Research groups and training centres want users to touch, push and pinch objects that exist only in a computer. They need a pair of desktop force-feedback arms that face each other across one desk. Each holds one fingertip, pushes on it in three directions and leaves it free to turn without feeling a twist. The two fingertips must be able to meet over the middle of the desk.

The centres run the arms themselves, eight hours a day in quiet, dry rooms, and mend them with hand tools. An arm that is let go should stay where it is. If the host computer falls silent, the force must vanish.

The hosts have a 25-way parallel port (D-sub 25, jack screws 47.04 mm apart). Mains is 100 to 240 V through a detachable IEC 60320 C13 cord.

We expect 200 pairs a year. The maker is an instrument firm with machining, sheet-metal, finishing and assembly departments, and suppliers of castings, mouldings, printed parts, springs, electronics and motion components.

| Need, for each arm | Target or limit |
|---|---|
| Workspace, wide × high × deep | 340 × 240 × 170 mm |
| Force in any direction, mid-workspace | 8.5 N peak, 1.4 N lasting (0.14 kg) |
| Speed of each driven axis | 300°/s |
| Position step at the fingertip | 0.1 mm at most |
| Arm's weight felt at the fingertip | 0.05 N at most |
| Shove at the fingertip, against an end of travel | 30 N without damage |
| Fingertips held | 15 to 18 mm across |
| Base on the desk, without cables | 300 × 370 mm at most |
| Desk length for the pair, with plugs | 1200 mm at most |
| Mass | 10 kg at most |
| Force gone after the host falls silent | 10 ms |
| Change of a motor or drive element on site | 1 hour |

## Design

**1. From fingertip to joint torque**

I choose a turret that yaws on a box, with a 216 mm upper arm and a 210 mm forearm. With the elbow free to move 55° either way from square, the fingertip reaches from 128 to 406 mm from the shoulder. With yaw of ±80° and shoulder travel from −30° to +105°, that holds a box of 381 × 267 × 191 mm, so the workspace has a tenth in hand.

The peak force asks 8.5 N × 0.216 m = 1.84 N m of the shoulder. In mid-workspace, 224 mm from the yaw axis, it asks 1.90 N m of the yaw.

**2. The elbow motor stays at the shoulder**

A motor at the elbow is the simple layout. With its encoder it weighs 147 g, and 0.147 × 9.81 × 0.216 = 0.31 N m would use up the shoulder's whole lasting torque just to hold it. So a parallelogram with a 32.5 mm crank carries the drive to the forearm, and both arm motors sit at the shoulder as counterweights, one behind the axle and one above it.

**3. Ropes instead of gears**

A 25 mm ironless motor gives 0.0438 N m/A × 4 A = 0.175 N m at peak and 0.029 N m at 0.67 A. The shoulder therefore needs at least 10.5 : 1. A gearbox would do it, but 0.1° of play at its output is 0.4 mm at the finger. I use capstans and 0.6 mm stainless rope.

| Axis | Capstan / drum | Ratio | Peak / lasting torque |
|---|---|---|---|
| Yaw | 13 / 169 mm | 13.0 | 2.29 / 0.38 N m |
| Shoulder, elbow | 11 / 117 mm | 10.7 | 1.87 / 0.31 N m |

Both arm motors pull themselves round one fixed drum on one rope. A second drum would add width and mass to the turret. The price is that a broken rope takes out two axes. Even if both pulls add to the preload, the rope has 45 + 2 × 32 = 109 N, against 260 N at break. Its life round 11 mm capstans, eight hours a day, must be tested to set when it is changed.

Each rope's stud carries a spring round a sleeve. The nut is run down until its washer meets the sleeve, which sets 45 N without a gauge. The rope climbs its drum at the slope of the capstan's groove, so it enters the groove straight throughout the travel.

**4. Turret**

The yaw drum is a half disc, since only 160° of travel is used. Its hollow shaft runs in two 12 × 24 × 6 bearings, 31.7 mm apart in one bore. Its 9 mm bore passes the motor leads, with the encoder plugs already fitted. The yaw motor hangs through the lid, which keeps the turret low.

Two uprights, 97 mm apart, hold a 6 mm axle. Hub and crank frame turn on it in four flanged bearings, and a wave spring takes out the end play.

**5. Links that are light and free of play**

The rods are 9 mm aluminium tubes with a 0.75 mm wall. With the elbow 55° from square, the link's lever shrinks from 32.5 to 18.6 mm. It then carries 8.5 × 210 / 18.6 = 96 N at peak and about 340 N in a 30 N shove. Cross pins set each rod's length and keep its two hinges parallel; glue fills the joint.

At 340 N the crank pin bends at about 170 × 17 / 6.3 = 460 MPa. That is too much for 303 stainless, so this pin is hardened 420. Small bearings are clamped by their inner rings first. Their outer rings are then bonded while drawn apart with 5 N, which takes out most of the play without shims.

**6. A thimble that passes no twist**

Three free axes meet in the fingertip. Two quarter brackets carry them, with a pair of 3 mm bearings at each joint. The acetal thimble has four petals and a 13.5 mm bead inside, so it opens for different fingers.

**7. Balance**

The motors alone leave the shoulder nose-heavy and overbalance the forearm. A steel weight on the hub's tail adds 0.106 kg × 9.81 × 38 mm = 40 N mm, and another on the crank's lower arm trims the forearm. Both allow for the bearings at elbow and link, since 5 g more at the elbow is already 0.05 N at the fingertip.

**8. Base and electrics**

Supply, amplifier and interface boards lie flat in a box of 254 × 330 mm. A separate electronics case would take more desk and put motor leads across it. The 36 V supply gives 15 A for 5 s, against 12 A for three motors at peak. There is no fan; air passes through slots in the floor. If the day-long run still to be made overheats the supply, the cover needs slots as well. The interface's watchdog turns the bridges off when the host stops sending. The rear wall has a C14 inlet for the C13 cord, with a supply for 100 to 240 V, and a D-sub 25 socket with jack posts 47.04 mm apart.

The box fronts stand 310 mm apart. The two workspaces then overlap by about 160 mm.

**Making, for 400 arms a year**

This is too few for dies, so most pieces come from bar, plate and sheet.

- Milled 6061: post, motor arm, yaw drum, uprights, hub, link eye. Bores that must agree are cut in one set-up.
- Milled 7075: crank lever and cheek, clevises, elbow block, gimbal brackets, where sections are thin.
- Turned: shoulder drum (recess and holes milled afterwards), shafts, pins, spacers, capstans, yaw guard (its open side milled afterwards), forearm, thimble.
- Laser-cut and folded 2.28 mm steel: cover and chassis. The cover's corners are lapped, with reliefs. The deck is flat 6.35 mm aluminium plate.
- Sawn: tube for the rods, rubber for bumpers and pads.
- Bought: motors with encoders, bearings, ropes with swaged studs, springs, supply, connectors, stop button, dowels and screws.

**Assembly and service**

1. Build the post with its bearings and motor arm, and bolt it through cover and deck on two dowels. Fit the yaw motor.
2. Press stops, rope posts and tensioners into the drums.
3. Thread crank lever, upper arm and cheek on the axle, with the link on its crank pin, then add the free upright and screw both uprights to the yaw drum.
4. Lower the turret into the post and clip it from below.
5. Build the gimbal on the forearm, join it at the elbow, tighten, then bond the bearings under preload.
6. Wind the ropes, dropping the yaw's turns into its guard from above, thread the leads and close the base with the chassis.

For service, four M5 screws release the chassis, and wire loops let it come down far enough to unplug. To change a motor, slacken its rope, loosen the capstan's set screw (the yaw's through a hole in its guard), pull the capstan off and undo three M2 screws. Bonded small bearings are changed together with their link.

**Check against the brief**

- Workspace: met, 381 × 267 × 191 mm against 340 × 240 × 170. With the shoulder below −11°, the crank's stop shortens the elbow's travel.
- Peak force: to be tested. By calculation it is 1.87 / 0.216 = 8.7 N in the arm's plane and 2.29 / 0.224 = 10.2 N sideways. The 2 % margin in the plane leaves little for friction. If that takes more, the arm's capstans must shrink to 10 mm, which gives 9.5 N but bends the rope more sharply. At the far corners, 372 mm out, the sideways force falls to 6.1 N.
- Lasting force: to be tested, for the same reason. By calculation it is 0.314 / 0.216 = 1.45 N in mid-workspace, and about 1.0 N sideways at the far corners.
- Speed: met, but full force at that speed needs a cold motor. At 300°/s and 4 A the yaw motor needs 3.0 + 29.2 = 32 V of the 36 V. When shoulder and elbow both turn at 300°/s the same way, the elbow motor needs 34 V, which leaves only 2 V in hand.
- Position step: met, under 0.08 of 0.1 mm at the far corners with one count on all three axes, from 4,000 counts a motor turn.
- Weight felt: to be tested, with the weights trimmed for the two arm guards named below; estimated at 0.01 N without them. Whether an arm stays where it is let go isn't shown yet: friction must outweigh what is left and the pull of the wires.
- Shove of 30 N: missed at the swivel bearing. With the arm stretched, the hub's stop dowel takes 30 × 406 / 38 = 320 N and bends at about 235 MPa, which a drawn steel pin bears. A sideways shove puts 30 × 39.5 / 7.9 = 150 N on the near swivel bearing, whose static rating is 130 N. That may dent the race, and a larger bearing needs a thicker barrel beside the finger. A barrel of 12 mm instead of 9 would bring the load down to 30 × 42.5 / 10.9 = 117 N, but it reaches 3 mm further into the way of the other arm's thimble where the fingertips meet. Room for it has still to be worked out. The shove bends the swivel's pin at about 30 × 41 / 1.34 = 920 MPa in the thread, and the pitch pin at 30 × 21 / 1.34 = 470 MPa. That is too much for 303 stainless, so the gimbal's pins are hardened 420, which yields at about 1300 MPa. At the end of the elbow's travel, an oblique shove puts about 260 N on the elbow bearings. They are 11 mm across and rated at 350 N, since 9 mm ones bear only 225 N. With the arm stretched, a sideways shove bends the link's eye by about 5.2 N m, which puts 400 N on each of its bearings, and an oblique one √(400² + 170²) = 435 N. These are 13 mm across and rated at 485 N, since 11 mm ones bear only 350 N.
- Fingertips: to be tested with users.
- Base: met, 261 × 330 mm over the jack posts, of 300 × 370.
- Desk: met, 818 mm over the boxes and about 920 mm over the plugs, of 1200.
- Mass: met, about 9 kg an arm of the 10 allowed: cover, chassis and deck 5.9, supply 0.6, motors 0.4, the rest about 1.9.
- Silent host: to be tested, with the stop button named below as well.
- Change on site: to be tested. The compound under a capstan or round a link's bearings must set within the hour, so its grade has still to be chosen.

Other weak spots: the slender rods let the fingertip give some millimetres sideways at full force. The buyer must say how much is allowed; less needs thicker rods. A host that keeps sending wrong forces doesn't trip the watchdog, and the mains switch is on the rear wall. So each pair comes with one latching stop button, to lie by the user's hand. It has a contact for each arm, in a pass-through plug at the host's end of the parallel cable, which breaks the strobe wire. Both interfaces then hear nothing, and their watchdogs turn the bridges off until the host starts them anew. Like the host's end of the cables, the button isn't drawn. If an interface itself fails, only the mains switch is left. That risk stays open: the button must also cut the bridges' power by a path of its own, which the model lacks.

The ropes run uncovered, and a finger can be drawn in and cut where one meets its capstan. The yaw capstan therefore stands in a guard whose wall is open only toward the drum. Its top is open too, but it leaves less than 4 mm round the rope. The shoulder and elbow capstans lack guards and need them before release. Room for the shoulder's has still to be found, as its capstan passes the upright with 1 mm to spare, and the weights must balance both. Neither these two guards nor a longer swivel barrel is in the model that follows yet.

design.py (build123d, millimetres) builds the pieces and their assembly, and ends with product, the parts list, where each made piece names the folder of its shop programs. Its other words: bodies: what moves as one, the first standing still; joins: how the copies of a body hold; joints: a tree, each at 0 in the pose drawn; stops: copies that meet at the end of a range; loops: pins that close a linkage; couples: gears, screws, belts and cables; cables: drawn only; order: each copy with the way it comes from, and how far; show: about six seconds of the product at work; yearly: how many are made in a year; spec: the ratings, loads, sizes and flows of such a product; drives: what moves each axis; tools: tool points with their payload; tolerances: datums, sizes and fits that matter, by piece. Part 1 of 3:

FILE: design.py
"""A pair of desktop force-feedback arms: three rope-driven axes and a free thimble gimbal on each.

An arm's own frame: x forward, y to its left, z up, the origin on the desk under the yaw axis.
"""
import math
from collections import namedtuple

from build123d import *


Pose = namedtuple("Pose", "name x y heading yaw shoulder forearm swivel pitch")
ARMS = [Pose("left", -239, 3, 0, 1, -11, 4.5, 219, 189), Pose("right", 239, 0, 180, -0.5, -11, -1, 215, -10)]

# ---- the axes
UPPER_ARM, FOREARM, CRANK = 216, 210, 32.5
YAW_RANGE, SHOULDER_RANGE, ELBOW_RANGE = 80, (-30, 105), 55  # from ahead, from level, from square; a workspace of 381 x 267 x 191 fits in them
FOREARM_BACK = 66  # from plumb: there the elbow's capstan comes to the rope's end

# ---- base
BOX_FRONT, BOX_REAR, BOX_W, SKIRT_Z = 84, -170, 330, 6
SHEET, BEND_R, CORNER_GAP, RELIEF = 2.28, 4, 0.15, 1.2
FOOT_D, FOOT_H, FOOT_IN = 20, 8, 18
PILLAR_H, DECK_T = 80, 6.35
FLOOR = FOOT_H + SHEET
DECK_Z = FLOOR + PILLAR_H
LID = DECK_Z + DECK_T + SHEET
DECK_X, DECK_W = (-156, 70), 294
CHASSIS_GAP, CHASSIS_LIP, CHASSIS_R, PILLAR_HOLE = 0.5, 18, 2.5, 6.5
PILLARS = [(x, y) for x in (-142, 56) for y in (-132, 132)]
FEET = [(x, y) for x in (BOX_REAR + FOOT_IN, BOX_FRONT - FOOT_IN) for y in (FOOT_IN - BOX_W / 2, BOX_W / 2 - FOOT_IN)]
SHAFT_HOLE, MOTOR_HOLE, MOTOR_WINDOW = 22, 27, (40, 66)
LID_SLOT_AT, LID_SLOT = (36, 6), (24, 7)
VENT_W, VENT_L, VENT_PITCH = 3.5, 36, 7
VENTS = [(x + k * VENT_PITCH, y) for x, y, n in ((-150, 92, 4), (-150, -92, 4), (48, 92, 4), (48, 46, 4)) for k in range(n)]
# rear wall, as (y, z): D-sub 25 (IEC 60807, shell size 3, mounted from the front) and IEC 60320 C14
DATA_AT, DATA_CUT, DATA_BODY, DATA_JACKS, DATA_JACK_HOLE = (17, 56), (44.3, 13), (41.3, 10.7), 47.04, 3.2
DATA_SCREW_D, DATA_SCREW_PITCH = 2.85, 0.635  # 4-40 UNC, the thumb screws of a parallel cable
INLET_AT, INLET_CUT, INLET_SCREWS = (15, 23), (27.5, 20), 40
SWITCH_AT, SWITCH_CUT = (-26, 38), (22, 19.4)
FUSE_AT, FUSE_CUT = (-50, 41), 12.5

# ---- electrics, all
SUPPLY_AT, SUPPLY, SUPPLY_HOLES = (-30, -101), (159, 97, 38), (117, 77)
SUPPLY_STEP, SUPPLY_PITCH, SUPPLY_TERMINAL_Z, SUPPLY_TAP = 17, 9.5, 17, 5
STANDOFF_H, BOARD_T, BOARD_R, BOARD_IN = 8, 1.6, 2, 4.5
BOARD_Z = FOOT_H + STANDOFF_H
BOARD_TOP = BOARD_Z + BOARD_T
AMPLIFIER_AT, AMPLIFIER = (-30, 64), (150, 80)
INTERFACE_AT, INTERFACE = (-5, -14), (130, 68)
MOTOR_SOCKETS, VH_PITCH = [(x, -3) for x in (-38, 2, 42)], 3.96  # from the amplifier's middle; each has its bridge beside it
SUPPLY_SOCKET, XT30_PITCH = (-66, 2), 5  # of another series than the motors' sockets, so that the 36 V lead fits none of them
AMPLIFIER_LINK = (22, -33)
ENCODER_SOCKETS, PICOBLADE_PITCH = [(x, -27) for x in (0, 22, 44)], 1.25
PORT_SOCKET, INTERFACE_LINK = (-53, 0), (-3, 27)
EARTH_STUD, COVER_EARTH, STUD_FLANGE = (-135, -12), (62, 62), 1  # on the chassis, and inside the rear wall
EARTH_STUD_L, TAG_T, LOCK_T, CLINCH_HOLE = 16, 0.75, 0.5, 5.4
HARNESS_Y = 46  # where a clip under the deck grips the turret's wires

# ---- motors: 25 mm ironless-rotor motor with a 1000-line encoder
MOTOR_D, MOTOR_L, BRUSH_CAP_L, MOTOR_PILOT = 25, 52, 2.5, 10
MOTOR_SHAFT, MOTOR_SHAFT_L, MOTOR_FLAT = 3.17, 16, 1.3
MOTOR_PCD, MOTOR_HOLES = 17, range(0, 360, 60)
MOTOR_SCREWS = {"yaw": (60, 180, 300), "shoulder": (60, 180, 300), "elbow": (120, 240, 300)}  # the three holes that a key reaches past the drum
TAB_REACH = 27
ENCODER_D, ENCODER_REACH, ENCODER_L, ENCODER_PLUG = 30, 26, 18, 5
ENCODER_NECK = 2  # the other motor's terminal passes in front of the encoder here
RING_D, RING_WEB, RING_PLAY = 29, 3, 0.2
WASHER_D, WASHER_BORE, WASHER_T = 22, 10.5, 0.91
GUARD_D, GUARD_BORE, GUARD_L, GUARD_GAP, GUARD_KEY_HOLE = 24.4, 21.4, 19.5, 1.5, 2.5  # round the yaw capstan; the gap is to the drum's rim
CAPSTAN_L, CAPSTAN_HUB_D, CAPSTAN_HUB_L, CAPSTAN_BORE = 19, 9, 4.5, 3.2
CAPSTAN_START, CAPSTAN_SCREW_Z, CAPSTAN_GAP = 3.5, 2.2, 0.7
YAW_CAPSTAN_D, ARM_CAPSTAN_D = 13, 11
ELBOW_MOTOR_CLOCK = 35
MOTOR_KT, MOTOR_RATED_A, MOTOR_PEAK_A = 0.0438, 0.67, 4  # N m/A, A

# ---- ropes: stainless 7 x 19 that breaks at 260 N, with a crimped loop at one end and a swaged stud at the other
ROPE_D, ROPE_PITCH, ROPE_TURNS = 0.6, 0.7, 3  # the groove of a capstan, and the turns on it
ROPE_POST_IN, ROPE_POST_NECK, ROPE_POST_HEAD = 4.5, 1.3, (5, 1.2)  # takes the loop
POST_HOLE_DEPTH = ROPE_POST_IN + 0.5
# The stud's nut presses a spring until its washer meets a sleeve. The rope then has 45 N: the sleeve bears what a motor adds, and the spring feeds what it takes away.
TENSION_POST_D, TENSION_POST_Z, TENSION_HOLE, STUD_UP = 8, (1, 10), 3.2, 6.4  # the head's underside and top, and the stud's axis, over the drum's face
TENSION_SPRING, SPRING_WIRE, SPRING_COILS = (6.5, 8), 1, 6  # outside diameter and fitted length
ROPE_STUD_NOSE, ROPE_STUD_THREAD, ROPE_STUD_HEXAGON, TAKE_UP = 8, 25, (4, 3), 4
M3_WASHER, LOCK_NUT_H = (7, 3.2, 0.5), 3.9  # ISO 7089, ISO 10511

# ---- ball bearings: bore, outside, width, flange diameter, flange width
Bearing = namedtuple("Bearing", "bore d w flange lip")
YAW_BEARING = Bearing(12, 24, 6, 0, 0)
SHOULDER_BEARING = Bearing(6, 13, 5, 15, 1.1)
EYE_BEARING = Bearing(4, 13, 5, 15, 1)
HINGE_BEARING = Bearing(4, 11, 4, 12.5, 1)
GIMBAL_BEARING = Bearing(3, 7, 3, 8.1, 0.8)
YAW_BORE, SHOULDER_BORE, EYE_BORE, HINGE_BORE, GIMBAL_BORE = (b.d + 0.02 for b in (YAW_BEARING, SHOULDER_BEARING, EYE_BEARING, HINGE_BEARING, GIMBAL_BEARING))  # room for retaining compound
FLANGE_PLAY = 0.15  # under each flange of a clamped pair: the outer rings are drawn apart to preload the balls, and are bonded so after the inner ones are tight
LEAD, SMALL_LEAD = 0.3, 0.2  # lead-in of bores and spigots, and under a small flange
RING_SLIDE, AXLE_BAND, YAW_BAND = 0.01, [-0.003, 0.006], [-0.007, 0.004]  # off axle and yaw shaft, and their limits (about ISO 286 g6), so that the wave springs slide the inner rings
PIN_D, PIN_HOLE, PIN_PRESS = 3, 3.02, 2.97  # slip and press holes for 3 mm pins
HINGE_PIN_D, HINGE_PIN_HOLE, HINGE_PIN_PRESS = 4, 4.02, 3.97
CROSS_PIN_D, CROSS_PIN_HOLE, CROSS_PIN_PRESS = 2.5, 2.52, 2.48

# ---- stops: steel dowels, pressed in, and rubber pads; they bear 30 N at the fingertip
STOP_D, STOP_PRESS, STOP_IN, BUMPER_D, BUMPER_L = 5, 4.97, 5.5, 9, 7
SHORT_STOP_L, STOP_L, LONG_STOP_L = 14, 20, 40
PAD_L, PAD_W, PAD_T = 10, 8, 2

# ---- yaw post, with heights from the lid
POST, POST_H = (38, 30), 43
POST_SCREWS = [(x, y) for x in (-14.5, 14.5) for y in (-10.5, 10.5)]
POST_TAPS = (4, 9), (3, 8)  # thread and depth at the foot and at the top
POST_DOWELS = [(x, 0) for x in (-15.5, 15.5)]  # both set the post, the cover and the deck, and the first one the motor arm
POST_LEDGE, POST_THROAT, CAP_SPIGOT, CAP_PLAY, CAP_BORE, YAW_SEAT_LEAD = 3, 21, 2, 0.3, 17, 0.5
UPPER_BEARING_TOP = POST_H - CAP_SPIGOT - CAP_PLAY
CAP_T, MOTOR_ARM_W, CAP_SINK, CAP_SINK_D = 8.5, 16, 3.5, 6
CAP_SPIGOT_D, YAW_SPACER_D, MOTOR_CUP = YAW_BEARING.d - 0.05, YAW_BEARING.d - 0.1, MOTOR_D + RING_PLAY
YAW_SPACER_L = UPPER_BEARING_TOP - POST_LEDGE - 2 * YAW_BEARING.w
YAW_STOP_R = 62
YAW_STOP_WALL = YAW_STOP_R * math.cos(math.radians(YAW_RANGE)) - BUMPER_D / 2  # behind the yaw axis
YAW_DRUM_UP, YAW_DRUM_R, YAW_DRUM_T, YAW_DRUM_CORNER, YAW_LOBE_R = 56, 84.5, 13, 8, 11
YAW_DRUM_WEB, YAW_DRUM_RIM = 4, 6.5
YAW_DRUM_Z = LID + YAW_DRUM_UP
YAW_DRUM_TOP = YAW_DRUM_Z + YAW_DRUM_T
YAW_CENTRES = YAW_DRUM_R + CAPSTAN_GAP + YAW_CAPSTAN_D / 2
YAW_HEAD_D, YAW_HEAD_H, EDGE = 20, 4.5, 0.5
YAW_SHAFT_BORE, YAW_SHAFT_FIT, BUSH_L = 9, 12.04, 6  # the bore passes the encoder leads with their plugs on
YAW_SHAFT_D, YAW_SHAFT_L = YAW_BEARING.bore - RING_SLIDE, YAW_DRUM_UP + YAW_DRUM_T + 4
YAW_SPRING = (15.6, 12.4, 3)  # wave spring as fitted; its 3 mm of travel take up the widths of the whole stack
YAW_SHIM_T, CLIP_T, CLIP_GROOVE = 0.5, 1, (11.5, 1.1)  # DIN 471
CLIP_Z = LID + POST_LEDGE - YAW_SPRING[2] - YAW_SHIM_T - CLIP_T
COLLAR_D, COLLAR_NECK, COLLAR_H, COLLAR_BORE = 22, 15.5, 3.5, YAW_BEARING.bore + 0.1
COLLAR_L = YAW_DRUM_UP - UPPER_BEARING_TOP
YAW_ANCHOR, YAW_TENSIONER = (47.5, 10.5), (-38, 4)  # (y, z) on the drum's front; the rope falls between them as the capstan's groove leads it
YAW_TENSION_HOLE = STOP_IN + 1.5

# ---- turret
SHOULDER_Z = LID + 162
FRAME_IN, UPRIGHT_W, UPRIGHT_T, UPRIGHT_OVER = 48.5, 9.5, 8, 7
FRAME_OUT = FRAME_IN + UPRIGHT_T
UPRIGHT_H = SHOULDER_Z - YAW_DRUM_TOP
TOE_Y, TOE_H, TOE_R = 11, 6, 4
HEEL_SCREW_Y, TOE_DOWEL_Y, TOE_SCREW_Y, TOE_SCREW_SINK = FRAME_IN + UPRIGHT_T / 2, 28, 17, 6.5
FOOT_SCREWS = [(HEEL_SCREW_Y, 4, 7.5), (TOE_SCREW_Y, 3, 6)]  # place, thread, counterbore
DOWEL_L, DOWEL_HOLE_DEPTH, HEEL_TAP = 10, 5.5, 11
DRUM_DOWEL, DRUM_SCREWS = 14, (28, 39, 49)  # below the axle
CLIP_SCREWS, CLIP_BORE, CLIP_WALL, CLIP_W = DRUM_SCREWS[:2], 6, 0.8, 6
CLIP_AT = (UPRIGHT_W / 2 + CLIP_BORE / 2 + CLIP_WALL, CLIP_BORE / 2)  # the loop, from the upright's middle and outer face
HARNESS_SCREW = (-CLIP_AT[0], HARNESS_Y)
AXLE_D, AXLE_HOLE, AXLE_THREAD, AXLE_STUD_HOLE, AXLE_STUD_L = SHOULDER_BEARING.bore - RING_SLIDE, 6.02, 4, 4.1, 12
AXLE_TAP = (4, 10)
SPACER_D, SPACER_BORE, SPACER_L = 7.5, 6.1, 4
AXLE_SPRING, AXLE_FLOAT, SPRING_SEAT = (9.3, 7.7, 2), 0.8, (9.5, 2)  # wave spring as fitted, its travel to a stop, the collar behind it
HUB_Y = (-22, 19)
LEVER_T = 6
LEVER_OUT = HUB_Y[1] + SPACER_L + SHOULDER_BEARING.w
CHEEK_FLANGE = HUB_Y[0] - SPACER_L - SHOULDER_BEARING.w
CHEEK_OUT = CHEEK_FLANGE + 2 * FLANGE_PLAY
MOTOR_FACE = LEVER_OUT - RING_WEB
LONG_SPACER_L = FRAME_IN + CHEEK_FLANGE - SHOULDER_BEARING.lip - AXLE_FLOAT
DRUM_D, DRUM_RECESS_D, DRUM_WEB, DRUM_HUB_D = 117, 104, 6.5, 14
DRUM_W = FRAME_IN - LEVER_OUT - SHOULDER_BEARING.lip - SPACER_L
ARM_CENTRES = DRUM_D / 2 + CAPSTAN_GAP + ARM_CAPSTAN_D / 2
DRUM_ANCHOR = (14, 2.5)  # on the rim: angle from ahead, and depth from the outer face
NOTCH_AT, NOTCH_R, NOTCH_W, NOTCH_Z = 303, 6, 7.3, 11  # the rope's other end turns into the recess over this radius
TENSIONER_R = 35.5
HUB_STOP_R, CRANK_STOP_R, STOP_TIP = 38, 46, FRAME_IN - DRUM_WEB - 1  # each lever has a pin that runs in the recess, on a circle of its own
DRUM_STOPS = [(r, angle + side * 2 * math.degrees(math.asin((STOP_D + BUMPER_D) / 4 / r)))
              for r, angle, side in ((CRANK_STOP_R, 90 - FOREARM_BACK, -1), (HUB_STOP_R, 180 + SHOULDER_RANGE[0], -1), (HUB_STOP_R, 180 + SHOULDER_RANGE[1], 1))]

# ---- linkage
HUB_D, HUB_NOSE, HUB_TAIL_W, HUB_TAIL_Y, HUB_STEP_X, RING_FILLET = 16, 42, 14, 13, -24, 6.5
LEVER_W, CHEEK_W, BOSS_D, BOSS_FILLET = 12, 8, 16, 3.5
FOLD, PAD_R = 90 - ELBOW_RANGE, 43.5  # at either end of the elbow's range an arm of the crank lies at this angle to the hub's tail, and meets a pad this far out
ROD_D, ROD_BORE, SPIGOT_D, SPIGOT_L, CROSS_PIN_AT = 9, 7.5, 7.4, 12, 6
SLEEVE_PLAY, SLEEVE_WALL, NOSE_L = 0.1, 0.6, 0.7  # of whatever bears on a small bearing's inner ring
SLEEVE_BORE, NOSE_BORE = HINGE_PIN_D + SLEEVE_PLAY, PIN_D + SLEEVE_PLAY
SLEEVE_D, NOSE_D = SLEEVE_BORE + 2 * SLEEVE_WALL, NOSE_BORE + 2 * SLEEVE_WALL
STUD_OUT, STUD_IN, STUD_THREAD_L = 3.2, 1.2, 3.4  # a pin's M3 ends, beyond and inside the faces that their nuts bear on
BLOCK_W, BLOCK_T, BLOCK_L, BLOCK_BOSS, BLOCK_WINDOW, BLOCK_WINDOW_AT = 9.5, 9, 45, 1, (17, 5), 15.5
EYE_D, EYE_W, EYE_NOSE = 16, 15.7, 12  # its ball rows lie 13 apart
BLOCK_FACE, FORK_PLAY = BLOCK_T / 2 + BLOCK_BOSS, 0.3
HINGE_FACE = BLOCK_FACE + HINGE_BEARING.w  # the bearings sit in the clevis's cheeks, with their ball rows 15 apart
CLEVIS_IN, CLEVIS_W = 2 * (BLOCK_FACE + FORK_PLAY), 2 * (HINGE_FACE - HINGE_BEARING.lip - FLANGE_PLAY)
CLEVIS_D, CLEVIS_SLOT, CLEVIS_L, CLEVIS_CHAMFER = 14, 16.2, 19, 2
ROD_GAP = 0.4  # from a rod's sawn end to its shoulder, filled with glue, so that the cross pins alone set the length
ROD_HOLE_AT = CROSS_PIN_AT - ROD_GAP
UPPER_ROD_L, LOWER_ROD_L = (UPPER_ARM - nose - CLEVIS_L - 2 * ROD_GAP for nose in (HUB_NOSE, EYE_NOSE))
EYE_FACE = EYE_W / 2 + FLANGE_PLAY + EYE_BEARING.lip
LEVER_SLEEVE_L, CHEEK_SLEEVE_L = LEVER_OUT - LEVER_T - EYE_FACE, -CHEEK_OUT - LEVER_T - EYE_FACE
TIE_SLEEVE_L = LEVER_OUT - CHEEK_OUT - 2 * LEVER_T
CRANK_PIN_L, HINGE_PIN_L = LEVER_OUT - CHEEK_OUT + 2 * STUD_OUT, 2 * HINGE_FACE + 2 * STUD_OUT

# ---- weights that trim what the two riding motors leave, so that the arm stays where it is let go
CRANK_WEIGHT_R, CRANK_WEIGHT_W, CRANK_WEIGHT_Y, WEIGHT_SCREW_R, WEIGHT_CHANNEL = (37, 56), 41, (10.8, 31), 47, LEVER_W + 0.1
SHOULDER_WEIGHT_D, SHOULDER_WEIGHT_L, SHOULDER_WEIGHT_NECK = 22, 34.5, 4
SHOULDER_WEIGHT_HOLE = LONG_STOP_L - STOP_TIP + HUB_TAIL_Y + 1

# ---- forearm and gimbal, from the point where its axes meet
BARREL_D, BARREL_L, BAND_T = 9, 9, 4
SWIVEL_AT, PITCH_AT, SPIN_AT = 31, 22, 16  # inner ends of the three barrels
OUTER_BEND_R, OUTER_BAND_W, INNER_BEND_R, INNER_BAND_W, INNER_BOSS_D, INNER_BOSS_L = 16, 7, 7.5, 4.5, 7, 7
GIMBAL_FACE = FLANGE_PLAY + GIMBAL_BEARING.lip  # from a barrel's end to its inner ring's face
FOREARM_END = SWIVEL_AT + BARREL_L + GIMBAL_FACE
FOREARM_L = FOREARM - BLOCK_L - FOREARM_END
FOREARM_D, FOREARM_TAP = (7.5, 5), 7.5
FOREARM_SPIGOT, FOREARM_SOCKET = (6.45, 18), (6.5, 18.5)  # the lower hinge pin passes through both
FOREARM_PIN_Z = FOREARM - FOREARM_END - CRANK
GIMBAL_PIN_L, GIMBAL_PIN_THREAD, GIMBAL_HEAD_H, SLOT = 17, 6.4, 1.6, (0.8, 0.7)
THIMBLE_MOUTH, THIMBLE_TIP, THIMBLE_D, THIMBLE_WALL, THIMBLE_NOSE_D = -13, 8, (19.5, 15), (0.7, 2), 7  # the wall grows from the mouth to the floor, where the petals bear the finger's push
THIMBLE_BAND, THIMBLE_FLOOR = THIMBLE_MOUTH + 4, THIMBLE_TIP - 0.5
BEAD_D, BEAD_W, BEAD_RAMP, BEAD_RELIEF = 13.5, 0.5, 3, 1.5  # inside the four petals; it grips fingers from 14 to 19 across
THIMBLE_END = SPIN_AT - GIMBAL_FACE
SLIT_W, SLIT_L = 3, THIMBLE_FLOOR - THIMBLE_MOUTH

PITCHES = {2: 0.4, 2.5: 0.45, 3: 0.5, 4: 0.7, 5: 0.8}
CLEARANCE = {2: 2.4, 2.5: 2.9, 3: 3.4, 4: 4.5, 5: 5.5}
UP, DOWN, LEFT, RIGHT, AHEAD, BACK = (0, 0, 1), (0, 0, -1), (0, 1, 0), (0, -1, 0), (1, 0, 0), (-1, 0, 0)
ON_END = (Align.CENTER, Align.CENTER, Align.MIN)


def polar(r, angle):
    return r * math.cos(math.radians(angle)), r * math.sin(math.radians(angle))


def grid(w, h, at=(0, 0)):
    return [(at[0] + i * w / 2, at[1] + j * h / 2) for i in (-1, 1) for j in (-1, 1)]


def board_holes(size, at=(0, 0)):
    return grid(size[0] - 2 * BOARD_IN, size[1] - 2 * BOARD_IN, at)


def side(y):
    """The plane square to y at y; a sketch on it is drawn in x and z, and extrudes toward -y."""
    return Plane.XZ.offset(-y)


def half_section(points):
    """A turned piece's half section from (diameter, z) corners."""
    with BuildSketch(Plane.XZ) as section:
        Polygon(*[(d / 2, z) for d, z in points], align=None)
    return section.sketch


def peg(at, way, d, length, mode=Mode.ADD):
    with Locations(Plane(at, z_dir=way)):
        Cylinder(d / 2, length, align=ON_END, mode=mode)


def lead_in(at, way, d, size=LEAD):
    with Locations(Plane(at, z_dir=way)):
        Cone(d / 2 + size, d / 2 - 0.1, size + 0.1, align=ON_END, mode=Mode.SUBTRACT)


def bore(at, way, d, depth, lead=0, both=False):
    """A hole from a face inward, with a lead-in at its mouth, or at both mouths."""
    peg(at, way, d, depth, Mode.SUBTRACT)
    if lead:
        lead_in(at, way, d, lead)
    if both:
        lead_in(Vector(at) + Vector(way) * depth, -Vector(way), d, lead)


def core_depth(d, depth):
    return depth + 2 * PITCHES[d]


def tapped(at, way, d, depth):
    """A blind tapped hole, with the core hole running on under the tap."""
    bore(at, way, d, depth)
    bore(at, way, d - PITCHES[d], core_depth(d, depth))


def spigot(at, way):
    """The end that is bonded into a rod. Its cross pin lies along the hinge's axis, and so sets the hinges at the rod's two ends parallel."""
    peg(at, way, SPIGOT_D, SPIGOT_L - LEAD)
    with Locations(Plane(Vector(at) + Vector(way) * (SPIGOT_L - LEAD), z_dir=way)):
        Cone(SPIGOT_D / 2, SPIGOT_D / 2 - LEAD, LEAD, align=ON_END)
    bore(Vector(at) + Vector(way) * CROSS_PIN_AT + Vector(0, SPIGOT_D / 2, 0), RIGHT, CROSS_PIN_PRESS, SPIGOT_D)


def motor_screws(face, angles=MOTOR_HOLES):
    return [face.from_local_coords(polar(MOTOR_PCD / 2, a)) for a in angles]


def motor_seat(face, depth):
    """The cup, pilot bore and screw holes for a motor whose front lies on that plane."""
    bore(face.origin - face.z_dir * depth, face.z_dir, MOTOR_CUP, depth, LEAD)
    bore(face.origin, face.z_dir, MOTOR_PILOT, RING_WEB)
    for at in motor_screws(face):
        bore(at, face.z_dir, CLEARANCE[2], RING_WEB)


YAW_SEAT = Plane((-YAW_CENTRES, 0, CAP_T - RING_WEB), AHEAD, UP)
SHOULDER_SEAT = Plane((-ARM_CENTRES, MOTOR_FACE, 0), AHEAD, LEFT)
ELBOW_SEAT = Plane((0, MOTOR_FACE, ARM_CENTRES), (polar(1, ELBOW_MOTOR_CLOCK)[1], 0, -polar(1, ELBOW_MOTOR_CLOCK)[0]), LEFT)


# ================================================================ base

def folded_wall(reach, half, height, r, bend_half=None, mitred=False):
    """A wall that is folded down from a sheet whose top is z = 0, along y, its outside at x = reach."""
    fold = r + SHEET
    with BuildPart() as wall:
        with BuildSketch(Plane.XZ):
            with Locations((reach - fold, -fold)):
                Circle(fold)
                Circle(r, mode=Mode.SUBTRACT)
                Rectangle(fold, fold, align=Align.MIN, mode=Mode.INTERSECT)
        extrude(amount=bend_half or half, both=True)
        for end in (-1, 1) if mitred else ():  # the bend tapers with the neighbouring wall's round
            for step in range(7):
                out = Vector(polar(1, 15 * step)[1], 0, polar(1, 15 * step)[0])
                start = half - fold + (fold - 0.01) * step / 6
                with BuildSketch(Plane(Vector(reach - fold, end * start, -fold) + out * (r + SHEET / 2), (0, end, 0), out.cross(Vector(LEFT)))):
                    Rectangle(2 * fold, 2 * SHEET, align=(Align.MIN, Align.CENTER))
            loft(mode=Mode.SUBTRACT)
        with Locations((reach, 0, -fold)):
            Box(SHEET, 2 * half, height - fold, align=(Align.MAX, Align.CENTER, Align.MAX))
    return wall.part


def rear_cutouts():
    """The openings of the rear wall, as (y, z, width, height, corner radius). The data socket's opening runs on as a slot to its jack posts."""
    return [(*DATA_AT, *DATA_CUT, 3), (*DATA_AT, DATA_JACKS + DATA_JACK_HOLE, DATA_JACK_HOLE, DATA_JACK_HOLE / 2), (*INLET_AT, *INLET_CUT, 1.5), (*SWITCH_AT, *SWITCH_CUT, 0.4),
            *[(y, z, d, d, d / 2) for y, z, d in ((*FUSE_AT, FUSE_CUT), *[(INLET_AT[0] + s * INLET_SCREWS / 2, INLET_AT[1], CLEARANCE[3]) for s in (-1, 1)])]]


def opening(w, h, r, **more):
    """A round hole, a slot, or a rectangle with round corners."""
    return Circle(r, **more) if w == 2 * r else SlotOverall(w, h, **more) if h == 2 * r else RectangleRounded(w, h, r, **more)


def make_cover():
    depth, middle, fold = BOX_FRONT - BOX_REAR, (BOX_FRONT + BOX_REAR) / 2, BEND_R + SHEET
    long_wall = folded_wall(depth / 2, BOX_W / 2, LID - SKIRT_Z, BEND_R, mitred=True)
    short_wall = folded_wall(BOX_W / 2, depth / 2 - SHEET - CORNER_GAP, LID - SKIRT_Z, BEND_R, depth / 2 - fold - RELIEF)
    with BuildPart() as cover:
        with BuildSketch():
            with Locations((middle, 0)):
                Rectangle(depth - 2 * fold, BOX_W - 2 * fold)
            with Locations(*grid(depth - 2 * fold - RELIEF, BOX_W - 2 * fold, (middle, 0))):
                Circle(RELIEF / 2 - 0.01, mode=Mode.SUBTRACT)
            Circle(SHAFT_HOLE / 2, mode=Mode.SUBTRACT)
            with Locations((-YAW_CENTRES, 0)):
                Circle(MOTOR_HOLE / 2, mode=Mode.SUBTRACT)
            for places, d in ((POST_SCREWS, CLEARANCE[4]), (POST_DOWELS, PIN_HOLE)):
                with Locations(*places):
                    Circle(d / 2, mode=Mode.SUBTRACT)
            with Locations(LID_SLOT_AT):
                SlotOverall(*LID_SLOT, rotation=90, mode=Mode.SUBTRACT)
        extrude(amount=-SHEET)
        for turn, wall in ((0, long_wall), (90, short_wall), (180, long_wall), (270, short_wall)):
            with Locations(Location((middle, 0, 0), (0, 0, turn))):
                add(wall)
        with BuildSketch(Plane.YZ.offset(BOX_REAR)):
            for y, z, w, h, r in rear_cutouts():
                with Locations((y, z - LID)):
                    opening(w, h, r)
        extrude(amount=SHEET, mode=Mode.SUBTRACT)
    return cover.part


def make_deck():
    with BuildPart() as deck:
        with BuildSketch():
            with Locations((sum(DECK_X) / 2, 0)):
                RectangleRounded(DECK_X[1] - DECK_X[0], DECK_W, 8)
            Circle(SHAFT_HOLE / 2, mode=Mode.SUBTRACT)
            with Locations((ENCODER_REACH / 2 - YAW_CENTRES - 4, 0)):
                RectangleRounded(MOTOR_WINDOW[0] + ENCODER_REACH / 2, MOTOR_WINDOW[1], 6, mode=Mode.SUBTRACT)
            with Locations(LID_SLOT_AT):
                SlotOverall(LID_SLOT[0] + 2, LID_SLOT[1] + 2, rotation=90, mode=Mode.SUBTRACT)
        extrude(amount=DECK_T)
        for places, d in ((POST_SCREWS, CLEARANCE[4]), (POST_DOWELS, PIN_HOLE), (PILLARS, 5), ([HARNESS_SCREW], 2.5)):
            with Locations(*places):
                Hole(d / 2)
    return deck.part


CHASSIS_FRONT, CHASSIS_REAR, CHASSIS_HALF = BOX_FRONT - SHEET - CHASSIS_GAP, BOX_REAR + SHEET + CHASSIS_GAP, BOX_W / 2 - SHEET - CHASSIS_GAP
STANDOFFS = board_holes(AMPLIFIER, AMPLIFIER_AT) + board_holes(INTERFACE, INTERFACE_AT)
CHASSIS_CUT = [(PILLARS, PILLAR_HOLE), (grid(*SUPPLY_HOLES, SUPPLY_AT), CLEARANCE[3])]
CHASSIS_DRILLED = [(STANDOFFS, 4.2), ([EARTH_STUD], 4), (FEET, CLINCH_HOLE)]  # self-clinching standoffs, stud and nuts


def make_chassis():
    length, middle = CHASSIS_FRONT - CHASSIS_REAR, (CHASSIS_FRONT + CHASSIS_REAR) / 2
    lip = folded_wall(CHASSIS_HALF, length / 2, CHASSIS_LIP, CHASSIS_R)
    with BuildPart() as chassis:
        with BuildSketch():
            with Locations((middle, 0)):
                Rectangle(length, 2 * (CHASSIS_HALF - CHASSIS_R - SHEET))
            with Locations(*VENTS):
                SlotOverall(VENT_L, VENT_W, rotation=90, mode=Mode.SUBTRACT)
            for places, d in CHASSIS_CUT + CHASSIS_DRILLED:
                with Locations(*places):
                    Circle(d / 2, mode=Mode.SUBTRACT)
        extrude(amount=SHEET)
        for turn in (90, 270):
            with Locations(Location((middle, 0, 0), (180, 0, turn))):
                add(lip)
    return chassis.part


def bare_board(size, *pin_rows):
    """Each of pin_rows: the places of some parts, and the count, pitch and hole of their pins."""
    with BuildPart() as board:
        with BuildSketch():
            RectangleRounded(*size, BOARD_R)
            with Locations(*board_holes(size)):
                Circle(1.6, mode=Mode.SUBTRACT)
            for places, count, pitch, d in pin_rows:
                with Locations(*places):
                    with GridLocations(pitch, 0, count, 1):
                        Circle(d / 2, mode=Mode.SUBTRACT)
        extrude(amount=BOARD_T)
    return board.part


def make_amplifier_board():
    return bare_board(AMPLIFIER, ([SUPPLY_SOCKET], 2, XT30_PITCH, 1.8), (MOTOR_SOCKETS, 2, VH_PITCH, 1.7))


def make_interface_board():
    return bare_board(INTERFACE, (ENCODER_SOCKETS, 5, PICOBLADE_PITCH, 0.5))


# ================================================================ yaw

def make_post():
    with BuildPart() as post:
        Box(*POST, POST_H, align=ON_END)
        chamfer(post.edges().filter_by(Axis.Z), 0.5)
        bore((0, 0, POST_H), DOWN, YAW_BORE, POST_H - POST_LEDGE, YAW_SEAT_LEAD)
        bore((0, 0, 0), UP, POST_THROAT, POST_LEDGE)
        for x, y in POST_SCREWS:
            tapped((x, y, 0), UP, *POST_TAPS[0])
            tapped((x, y, POST_H), DOWN, *POST_TAPS[1])
        for x, y in POST_DOWELS:
            bore((x, y, 0), UP, PIN_PRESS, DOWEL_HOLE_DEPTH, LEAD)
        bore((*POST_DOWELS[0], POST_H), DOWN, PIN_PRESS, DOWEL_HOLE_DEPTH, LEAD)
    return post.part


def make_motor_arm():
    """Caps the post, and reaches back to carry the yaw motor."""
    with BuildPart() as arm:
        with BuildSketch() as plan:
            Rectangle(*POST)
            Rectangle(YAW_CENTRES, MOTOR_ARM_W, align=(Align.MAX, Align.CENTER))
            with Locations((-YAW_CENTRES, 0)):
                Circle(RING_D / 2)
            fillet(plan.vertices().filter_by(lambda v: abs(abs(v.Y) - MOTOR_ARM_W / 2) < 0.01), 5)
            chamfer(plan.vertices().filter_by(lambda v: abs(abs(v.Y) - POST[1] / 2) < 0.01), 0.5)
        extrude(amount=CAP_T)
        peg((0, 0, 0), DOWN, CAP_SPIGOT_D, CAP_SPIGOT)
        chamfer(arm.edges().group_by(Axis.Z)[0], LEAD)
        bore((0, 0, -CAP_SPIGOT), UP, POST_THROAT, CAP_SPIGOT)  # the spigot only centres the arm, and stands clear of the bearing
        bore((0, 0, CAP_T), DOWN, CAP_BORE, CAP_T, LEAD)
        with Locations(*[(x, y, CAP_T) for x, y in POST_SCREWS]):
            CounterBoreHole(CLEARANCE[3] / 2, CAP_SINK_D / 2, CAP_SINK)
        bore((*POST_DOWELS[0], 0), UP, PIN_HOLE, DOWEL_HOLE_DEPTH)
        bore((-YAW_STOP_R, 0, CAP_T), DOWN, STOP_PRESS, CAP_T, LEAD)
        motor_seat(YAW_SEAT, CAP_T - RING_WEB)
    return arm.part


def ring(d, hole, length, edge=0.0):
    with BuildPart() as piece:
        Cylinder(d / 2, length, align=ON_END)
        if edge:
            chamfer(piece.edges().filter_by(GeomType.CIRCLE), edge)
        Hole(hole / 2)
    return piece.part


def make_yaw_spacer():
    return ring(YAW_SPACER_D, POST_THROAT, YAW_SPACER_L, LEAD)


def collar_outline():
    return [(COLLAR_NECK - 2 * LEAD, 0), (COLLAR_NECK, LEAD), (COLLAR_NECK, COLLAR_L - COLLAR_H), (COLLAR_D, COLLAR_L - COLLAR_H), (COLLAR_D, COLLAR_L)]


def make_yaw_collar():
    with BuildPart() as collar:
        revolve(half_section([(0, 0), *collar_outline(), (0, COLLAR_L)]), Axis.Z)
        bore((0, 0, 0), UP, COLLAR_BORE, COLLAR_L, LEAD, both=True)
    return collar.part


YAW_GROOVE_Z = CLIP_Z - YAW_DRUM_TOP  # the spring presses the circlip on the lower flank


def yaw_shaft_outline():
    """From the tip to the head, whose underside is z = 0."""
    d = YAW_SHAFT_D
    return [(d - 1, -YAW_SHAFT_L), (d, 0.5 - YAW_SHAFT_L), (d, -YAW_DRUM_T - 1), (YAW_SHAFT_FIT, -YAW_DRUM_T - 0.5), (YAW_SHAFT_FIT, 0),
            (YAW_HEAD_D, 0), (YAW_HEAD_D, YAW_HEAD_H - 0.5), (YAW_HEAD_D - 1, YAW_HEAD_H)]


def make_yaw_shaft():
    with BuildPart() as shaft:
        revolve(half_section([(0, -YAW_SHAFT_L), *yaw_shaft_outline(), (0, YAW_HEAD_H)]), Axis.Z)
        low, high = YAW_GROOVE_Z, YAW_GROOVE_Z + CLIP_GROOVE[1]
        revolve(half_section([(CLIP_GROOVE[0], low), (YAW_HEAD_D, low), (YAW_HEAD_D, high), (CLIP_GROOVE[0], high)]), Axis.Z, mode=Mode.SUBTRACT)
        bore((0, 0, -YAW_SHAFT_L), UP, YAW_SHAFT_BORE, YAW_SHAFT_L + YAW_HEAD_H, LEAD, both=True)
    return shaft.part


YAW_CORNER_X = UPRIGHT_W / 2 - YAW_DRUM_CORNER
YAW_CORNER_Y = math.sqrt((YAW_DRUM_R - YAW_DRUM_CORNER) ** 2 - YAW_CORNER_X ** 2)
TO_CORNER = YAW_CORNER_Y + YAW_TENSIONER[0]
YAW_STUD_TILT = math.degrees(math.atan2(YAW_DRUM_CORNER, TO_CORNER) - math.asin((YAW_DRUM_CORNER + ROPE_D / 2 - STUD_UP) / math.hypot(YAW_DRUM_CORNER, TO_CORNER)))
YAW_TENSION_SEAT = Plane((UPRIGHT_W / 2, *YAW_TENSIONER), (*polar(1, 90 - YAW_STUD_TILT), 0), (*polar(1, -YAW_STUD_TILT), 0))  # the stud points straight at the rope on the drum's corner


def make_yaw_drum():
    front = UPRIGHT_W / 2
    with BuildPart() as drum:
        with BuildSketch() as plan:
            Circle(YAW_DRUM_R)
            with Locations((front, 0)):
                Rectangle(2 * YAW_DRUM_R, 2 * YAW_DRUM_R, align=(Align.MIN, Align.CENTER), mode=Mode.SUBTRACT)
            fillet(plan.vertices().group_by(Axis.X)[-1], YAW_DRUM_CORNER)
            Circle(YAW_LOBE_R)
            fillet(plan.vertices().filter_by(lambda v: abs(v.X - front) < 0.01 and abs(v.Y) < YAW_LOBE_R), 5)
        extrude(amount=YAW_DRUM_T)
        with BuildSketch() as pocket:  # its front wall is the yaw stop
            Circle(YAW_DRUM_R - YAW_DRUM_RIM)
            with Locations((-YAW_STOP_WALL, 0)):
                Rectangle(2 * YAW_DRUM_R, 2 * YAW_DRUM_R, align=(Align.MIN, Align.CENTER), mode=Mode.SUBTRACT)
            Circle(YAW_LOBE_R, mode=Mode.SUBTRACT)
            fillet(pocket.vertices().group_by(Axis.X)[-1], 6.5)
        extrude(amount=YAW_DRUM_T - YAW_DRUM_WEB, mode=Mode.SUBTRACT)
        bore((0, 0, YAW_DRUM_T), DOWN, YAW_BEARING.bore, YAW_DRUM_T, YAW_SEAT_LEAD)
        for s in (-1, 1):
            for y, d, head in FOOT_SCREWS:
                bore((0, s * y, 0), UP, CLEARANCE[d], YAW_DRUM_T)
                bore((0, s * y, 0), UP, head, TOE_SCREW_SINK)
            bore((0, s * TOE_DOWEL_Y, YAW_DRUM_T), DOWN, PIN_PRESS, YAW_DRUM_T, LEAD)
        bore((front, *YAW_ANCHOR), BACK, PIN_PRESS, POST_HOLE_DEPTH, LEAD)
        bore(YAW_TENSION_SEAT.from_local_coords((0, 0, 1)), -YAW_TENSION_SEAT.z_dir, STOP_PRESS, YAW_TENSION_HOLE + 1)
    return drum.part


def rope_post_outline():
    """From the tip of the shank to the head; the drum's face is z = 0."""
    d, high = ROPE_POST_HEAD
    return [(PIN_D - 2 * LEAD, -ROPE_POST_IN), (PIN_D, LEAD - ROPE_POST_IN), (PIN_D, ROPE_POST_NECK), (d, ROPE_POST_NECK), (d, ROPE_POST_NECK + high)]


def make_rope_post():
    with BuildPart() as post:
        revolve(half_section([(0, -ROPE_POST_IN), *rope_post_outline(), (0, ROPE_POST_NECK + ROPE_POST_HEAD[1])]), Axis.Z)
    return post.part


def tension_post_outline():
    """From the tip of the shank to the head; the drum's face is z = 0."""
    low, top = TENSION_POST_Z
    return [(STOP_D - 2 * LEAD, -STOP_IN), (STOP_D, LEAD - STOP_IN), (STOP_D, low), (TENSION_POST_D, low), (TENSION_POST_D, top)]


def make_tension_post():
    """The rope's stud passes along x, and the spring bears on a flat."""
    with BuildPart() as post:
        revolve(half_section([(0, -STOP_IN), *tension_post_outline(), (0, TENSION_POST_Z[1])]), Axis.Z)
        Box(STOP_D, 2 * TENSION_POST_D, 4 * TENSION_POST_Z[1], mode=Mode.INTERSECT)
        bore((STOP_D / 2, 0, STUD_UP), BACK, TENSION_HOLE, STOP_D)
    return post.part


def make_spring_sleeve():
    return ring(NOSE_D, NOSE_BORE, TENSION_SPRING[1])


def make_bumper():
    return ring(BUMPER_D, STOP_D, BUMPER_L)


def make_pad():
    with BuildPart() as pad:
        Box(PAD_L, PAD_W, PAD_T, align=ON_END)
    return pad.part


def capstan_outline(d):
    """The large diameter carries a helical groove for the rope, cut like a fine thread: right-handed for the yaw, left-handed for the arm."""
    return [(CAPSTAN_HUB_D, 0), (CAPSTAN_HUB_D, CAPSTAN_HUB_L), (d - 1, CAPSTAN_HUB_L), (d, CAPSTAN_HUB_L + 0.5), (d, CAPSTAN_L - 0.5), (d - 1, CAPSTAN_L)]


def capstan(d):
    with BuildPart() as piece:
        revolve(half_section([(0, 0), *capstan_outline(d), (0, CAPSTAN_L)]), Axis.Z)
        bore((0, 0, 0), UP, CAPSTAN_BORE, CAPSTAN_L, LEAD, both=True)
        bore((CAPSTAN_HUB_D / 2, 0, CAPSTAN_SCREW_Z), BACK, 2, CAPSTAN_HUB_D / 2)
    return piece.part


def make_yaw_capstan():
    return capstan(YAW_CAPSTAN_D)


def make_arm_capstan():
    return capstan(ARM_CAPSTAN_D)


def make_motor_washer():
    with BuildPart() as washer:
        with BuildSketch():
            Circle(WASHER_D / 2)
            Circle(WASHER_BORE / 2, mode=Mode.SUBTRACT)
            with PolarLocations(MOTOR_PCD / 2, len(MOTOR_HOLES)):
                Circle(CLEARANCE[2] / 2, mode=Mode.SUBTRACT)
        extrude(amount=WASHER_T)
    return washer.part


def make_yaw_guard():
    """Its floor serves as the yaw motor's washer, and its wall is open only toward the drum. A key reaches the capstan's set screw through the hole."""
    with BuildPart() as guard:
        Cylinder(GUARD_D / 2, GUARD_L, align=ON_END)
        bore((0, 0, GUARD_L), DOWN, GUARD_BORE, GUARD_L - WASHER_T)
        bore((0, 0, 0), UP, WASHER_BORE, WASHER_T)
        for at in motor_screws(Plane.XY, MOTOR_SCREWS["yaw"]):
            bore(at, UP, CLEARANCE[2], WASHER_T)
        with Locations((YAW_CENTRES, 0, WASHER_T)):
            Cylinder(YAW_DRUM_R + GUARD_GAP, GUARD_L, align=ON_END, mode=Mode.SUBTRACT)
        bore((*polar(GUARD_D, 120), CAPSTAN_START + CAPSTAN_SCREW_Z - RING_WEB), (*polar(-1, 120), 0), GUARD_KEY_HOLE, GUARD_D / 2 + 2)
    return guard.part


# ================================================================ turret

def upright(drum_side):
    """Stands on the yaw drum at +y, with its toe toward the yaw axis."""
    with BuildPart() as piece:
        with BuildSketch(Plane.YZ) as outline:
            top = UPRIGHT_H + UPRIGHT_OVER
            Polygon((TOE_Y, 0), (FRAME_OUT, 0), (FRAME_OUT, top), (FRAME_IN, top), (FRAME_IN, TOE_H), (TOE_Y, TOE_H), align=None)
            fillet(outline.vertices().sort_by_distance((FRAME_IN, TOE_H))[0], TOE_R)
        extrude(amount=UPRIGHT_W / 2, both=True)
        tapped((0, HEEL_SCREW_Y, 0), UP, 4, HEEL_TAP)
        bore((0, TOE_SCREW_Y, 0), UP, 3, TOE_H)
        bore((0, TOE_DOWEL_Y, 0), UP, PIN_HOLE, TOE_H, LEAD)
        if drum_side:
            bore((0, FRAME_IN, UPRIGHT_H), LEFT, AXLE_STUD_HOLE, UPRIGHT_T, LEAD)
            bore((0, FRAME_IN, UPRIGHT_H - DRUM_DOWEL), LEFT, PIN_HOLE, UPRIGHT_T, LEAD)
            for drop in DRUM_SCREWS:
                bore((0, FRAME_IN, UPRIGHT_H - drop), LEFT, CLEARANCE[2.5], UPRIGHT_T)
        else:
            bore((0, FRAME_IN, UPRIGHT_H), LEFT, AXLE_HOLE, UPRIGHT_T, LEAD)
            for drop in CLIP_SCREWS:
                bore((0, FRAME_IN, UPRIGHT_H - drop), LEFT, 2.5, UPRIGHT_T)
    return piece.part


def make_drum_upright():
    return upright(True)


def make_free_upright():
    return upright(False)


def on_drum(r, angle, z=0):
    """A place on the shoulder drum, whose outer face is z = 0, with x ahead and y up."""
    return (*polar(r, angle), z)


NOTCH = Plane(on_drum(DRUM_D / 2 - NOTCH_R, NOTCH_AT, NOTCH_Z), on_drum(1, NOTCH_AT), UP)  # at the middle of the radius, with x outward
DRUM_TENSION_SEAT = Plane(Vector(on_drum(TENSIONER_R, NOTCH_AT, DRUM_WEB)) + Vector(on_drum(NOTCH_R + ROPE_D / 2, NOTCH_AT + 90)), on_drum(-1, NOTCH_AT), UP)
DRUM_ANCHOR_SEAT = Plane(on_drum(DRUM_D / 2, *DRUM_ANCHOR), z_dir=on_drum(1, DRUM_ANCHOR[0]))


def make_shoulder_drum():
    with BuildPart() as drum:
        Cylinder(DRUM_D / 2, DRUM_W, align=ON_END)
        chamfer(drum.edges().filter_by(GeomType.CIRCLE), EDGE)
        with BuildSketch(Plane.XY.offset(DRUM_WEB)):
            Circle(DRUM_RECESS_D / 2)
            Circle(DRUM_HUB_D / 2, mode=Mode.SUBTRACT)
        extrude(amount=DRUM_W, mode=Mode.SUBTRACT)
        bore((0, 0, DRUM_W), DOWN, AXLE_HOLE, DRUM_W, LEAD)
        for drop in DRUM_SCREWS:
            bore((0, -drop, 0), UP, 2.5, DRUM_WEB)
        bore((0, -DRUM_DOWEL, DRUM_WEB), DOWN, PIN_PRESS, DRUM_WEB, LEAD)
        for at in (DRUM_TENSION_SEAT.origin, *[on_drum(r, angle, DRUM_WEB) for r, angle in DRUM_STOPS]):
            bore(at, DOWN, STOP_PRESS, STOP_IN, LEAD)
        bore(DRUM_ANCHOR_SEAT.origin, -DRUM_ANCHOR_SEAT.z_dir, PIN_PRESS, POST_HOLE_DEPTH, LEAD)
        with BuildSketch(NOTCH):
            far = NOTCH_R + NOTCH_W
            Polygon((0, 0), (far, 0), (far, far), (-NOTCH_R, far), (-NOTCH_R, NOTCH_R), (0, NOTCH_R), align=None)
            Circle(NOTCH_R, mode=Mode.SUBTRACT)
        extrude(amount=DRUM_W, mode=Mode.SUBTRACT)
    return drum.part


AXLE_L = FRAME_IN + FRAME_OUT


def axle_outline():
    """From the threaded end; the shoulder that bears on the drum's upright is z = 0."""
    return [(AXLE_THREAD - 0.8, AXLE_STUD_L), (AXLE_THREAD, AXLE_STUD_L - 0.4), (AXLE_THREAD, 0), (AXLE_D, 0), (AXLE_D, LEAD - AXLE_L), (AXLE_D - 2 * LEAD, -AXLE_L)]


def make_axle():
    with BuildPart() as axle:
        revolve(half_section([(0, AXLE_STUD_L), *axle_outline(), (0, -AXLE_L)]), Axis.Z)
        tapped((0, 0, -AXLE_L), UP, *AXLE_TAP)  # its screw holds the free upright against the wave spring
    return axle.part


def make_axle_spacer():
    return ring(SPACER_D, SPACER_BORE, SPACER_L)


def long_spacer_outline():
    """From the pilot of the wave spring, over its seat, to the cheek's bearing."""
    seat, (d, length) = AXLE_SPRING[2] - AXLE_FLOAT, SPRING_SEAT
    return [(SPACER_D, 0), (SPACER_D, seat), (d, seat), (d, seat + length), (SPACER_D, seat + length), (SPACER_D, LONG_SPACER_L)]


def make_long_spacer():
    with BuildPart() as spacer:
        revolve(half_section([(SPACER_BORE, 0), *long_spacer_outline(), (SPACER_BORE, LONG_SPACER_L)]), Axis.Z)
    return spacer.part


# ================================================================ linkage

def on_fin(r):
    """A place (x, z) on the face of the hub's fin, which lies a pad's thickness from the folded crank lever."""
    return Vector(polar(r, 180 - FOLD)) + Vector(polar(LEVER_W / 2 + PAD_T, 270 - FOLD))

def make_arm_hub():
    """The barrel on the axle, the wedge that takes the upper rod, and the tail that carries the shoulder motor."""
    motor, tip = Vector(-ARM_CENTRES, 0), on_fin(PAD_R + PAD_L / 2)
    reach = tip - motor
    tangent = motor + Vector(polar(RING_D / 2, math.degrees(math.atan2(reach.Y, reach.X) + math.acos(RING_D / 2 / reach.length))))
    with BuildPart() as hub:
        with BuildSketch(side(LEVER_OUT)) as tail:
            Rectangle(ARM_CENTRES, HUB_TAIL_W, align=(Align.MAX, Align.CENTER))
            with Locations(motor):
                Circle(RING_D / 2)
            Polygon(motor, on_fin(HUB_D), tip, tangent, align=None)  # the fin that stops the crank lever
            fillet(tail.vertices().filter_by(lambda v: v.X < -1 and abs(abs(v.Y) - HUB_TAIL_W / 2) < 0.01), RING_FILLET)
        extrude(amount=LEVER_OUT - HUB_TAIL_Y)
        with Locations((HUB_STEP_X, HUB_Y[1], 0)):  # the crank lever passes here
            Box(-HUB_STEP_X, LEVER_OUT, RING_D, align=(Align.MIN, Align.MIN, Align.CENTER), mode=Mode.SUBTRACT)
        with BuildSketch(side(HUB_Y[1])):
            Polygon((0, -HUB_D / 2), (HUB_NOSE, -ROD_D / 2), (HUB_NOSE, ROD_D / 2), (0, HUB_D / 2), align=None)
            Circle(HUB_D / 2)
        extrude(amount=HUB_Y[1] - HUB_Y[0])
        with BuildSketch():
            for y, s in zip(HUB_Y, (-1, 1)):
                Polygon(*[(HUB_D / 2, y), (HUB_NOSE, s * ROD_D / 2), (HUB_NOSE, y)][::s], align=None)
        extrude(amount=HUB_D, both=True, mode=Mode.SUBTRACT)
        spigot((HUB_NOSE, 0, 0), AHEAD)
        bore((0, HUB_Y[0], 0), LEFT, SHOULDER_BORE, HUB_Y[1] - HUB_Y[0], SMALL_LEAD, both=True)
        bore((-HUB_STOP_R, LEVER_OUT, 0), RIGHT, STOP_PRESS, LEVER_OUT - HUB_TAIL_Y, LEAD)
        motor_seat(SHOULDER_SEAT, MOTOR_FACE - HUB_TAIL_Y)
    return hub.part


def make_crank_lever():
    with BuildPart() as lever:
        with BuildSketch(side(LEVER_OUT)) as outline:
            with Locations((0, (ARM_CENTRES - WEIGHT_SCREW_R) / 2)):
                SlotCenterToCenter(ARM_CENTRES + WEIGHT_SCREW_R, LEVER_W, rotation=90)
            Circle(BOSS_D / 2)
            with Locations((0, ARM_CENTRES)):
                Circle(RING_D / 2)
            fillet(outline.vertices().filter_by(lambda v: abs(abs(v.X) - LEVER_W / 2) < 0.01 and v.Y > -CRANK + 1), BOSS_FILLET)
        extrude(amount=LEVER_T)
        bore((0, LEVER_OUT, 0), RIGHT, SHOULDER_BORE, LEVER_T, SMALL_LEAD, both=True)
        for s in (-1, 1):
            bore((0, LEVER_OUT, s * CRANK), RIGHT, HINGE_PIN_PRESS, LEVER_T, SMALL_LEAD, both=True)
        bore((0, LEVER_OUT, CRANK_STOP_R), RIGHT, STOP_PRESS, LEVER_T, SMALL_LEAD, both=True)
        bore((0, LEVER_OUT, -WEIGHT_SCREW_R), RIGHT, CLEARANCE[4], LEVER_T)
        motor_seat(ELBOW_SEAT, LEVER_T - RING_WEB)
    return lever.part


def make_crank_cheek():
    with BuildPart() as cheek:
        with BuildSketch(side(CHEEK_OUT + LEVER_T)) as outline:
            SlotCenterToCenter(2 * CRANK, CHEEK_W, rotation=90)
            Circle(BOSS_D / 2)
            fillet(outline.vertices().filter_by(lambda v: 1 < abs(v.Y) < BOSS_D), BOSS_FILLET)
        extrude(amount=LEVER_T)
        bore((0, CHEEK_OUT, 0), LEFT, SHOULDER_BORE, LEVER_T, SMALL_LEAD, both=True)
        for s in (-1, 1):
            bore((0, CHEEK_OUT, s * CRANK), LEFT, HINGE_PIN_HOLE, LEVER_T, SMALL_LEAD, both=True)
    return cheek.part


def make_crank_weight():
    """Straddles the crank lever's lower arm. Its flanks lie along the hub's tail at the end of the elbow's range, where one meets the pad."""
    (inner, outer), (near, far), half = CRANK_WEIGHT_R, CRANK_WEIGHT_Y, CRANK_WEIGHT_W / 2
    (cos, sin), gap = polar(1, FOLD), HUB_TAIL_W / 2 + PAD_T
    flank = [((inner * sin - gap) / cos, -inner), (half, -(half * cos + gap) / sin), (half, -outer)]
    with BuildPart() as weight:
        with BuildSketch(side(far)):
            Polygon(*[(-x, z) for x, z in flank], *flank[::-1], align=None)
            Circle(outer, mode=Mode.INTERSECT)
        extrude(amount=far - near)
        with Locations((0, LEVER_OUT - LEVER_T, 0)):
            Box(WEIGHT_CHANNEL, far, 2 * outer + 2, align=(Align.CENTER, Align.MIN, Align.CENTER), mode=Mode.SUBTRACT)
        bore((0, near, -WEIGHT_SCREW_R), LEFT, 4, far - near)
    return weight.part


def shoulder_weight_outline():
    """From the neck, which seats on the hub's tail at z = 0 and lets the crank's weight by."""
    d, low, high = SHOULDER_WEIGHT_D, SHOULDER_WEIGHT_NECK, SHOULDER_WEIGHT_NECK + SHOULDER_WEIGHT_L
    return [(HUB_TAIL_W, 0), (HUB_TAIL_W, low), (d - 2 * EDGE, low), (d, low + EDGE), (d, high - EDGE), (d - 2 * EDGE, high)]


def make_shoulder_weight():
    with BuildPart() as weight:
        revolve(half_section([(0, 0), *shoulder_weight_outline(), (0, SHOULDER_WEIGHT_NECK + SHOULDER_WEIGHT_L)]), Axis.Z)
        bore((0, 0, 0), UP, STOP_PRESS, SHOULDER_WEIGHT_HOLE, LEAD)
    return weight.part


def pin_outline(length):
    """A ground pin with M3 at both ends."""
    shoulder = length / 2 - STUD_OUT - STUD_IN
    end = [(HINGE_PIN_D, shoulder - SMALL_LEAD), (HINGE_PIN_D - 2 * SMALL_LEAD, shoulder), (PIN_D, shoulder), (PIN_D, length / 2 - LEAD), (PIN_D - 2 * LEAD, length / 2)]
    return [(d, -z) for d, z in end[::-1]] + end


def pin(length):
    with BuildPart() as piece:
        revolve(half_section([(0, -length / 2), *pin_outline(length), (0, length / 2)]), Axis.Z)
    return piece.part


def make_crank_pin():
    return pin(CRANK_PIN_L)


def make_hinge_pin():
    return pin(HINGE_PIN_L)


def make_tie_sleeve():
    return ring(SLEEVE_D, SLEEVE_BORE, TIE_SLEEVE_L)


def make_lever_sleeve():
    return ring(SLEEVE_D, SLEEVE_BORE, LEVER_SLEEVE_L)


def make_cheek_sleeve():
    return ring(SLEEVE_D, SLEEVE_BORE, CHEEK_SLEEVE_L)


def race_spacer_outline(b, width):
    """From bore to bore, between the inner rings of two flanged bearings in a seat of that width; its belly keeps it in line until the pin is in."""
    length, belly, hole = width + 2 * (FLANGE_PLAY + b.lip - b.w), b.d - 0.4, b.bore + SLEEVE_PLAY
    nose = hole + 2 * SLEEVE_WALL
    return [(hole, 0), (nose, 0), (nose, NOSE_L), (belly, NOSE_L), (belly, length - NOSE_L), (nose, length - NOSE_L), (nose, length), (hole, length)]


def race_spacer(b, width):
    with BuildPart() as spacer:
        revolve(half_section(race_spacer_outline(b, width)), Axis.Z)
    return spacer.part


def make_hinge_spacer():
    return race_spacer(EYE_BEARING, EYE_W)


def make_gimbal_spacer():
    return race_spacer(GIMBAL_BEARING, BARREL_L)


def rod(length):
    with BuildPart() as tube:
        add(ring(ROD_D, ROD_BORE, length))
        for z in (ROD_HOLE_AT, length - ROD_HOLE_AT):
            bore((0, ROD_D / 2, z), RIGHT, CROSS_PIN_HOLE, ROD_D)
    return tube.part


def make_upper_rod():
    return rod(UPPER_ROD_L)


def make_lower_rod():
    return rod(LOWER_ROD_L)
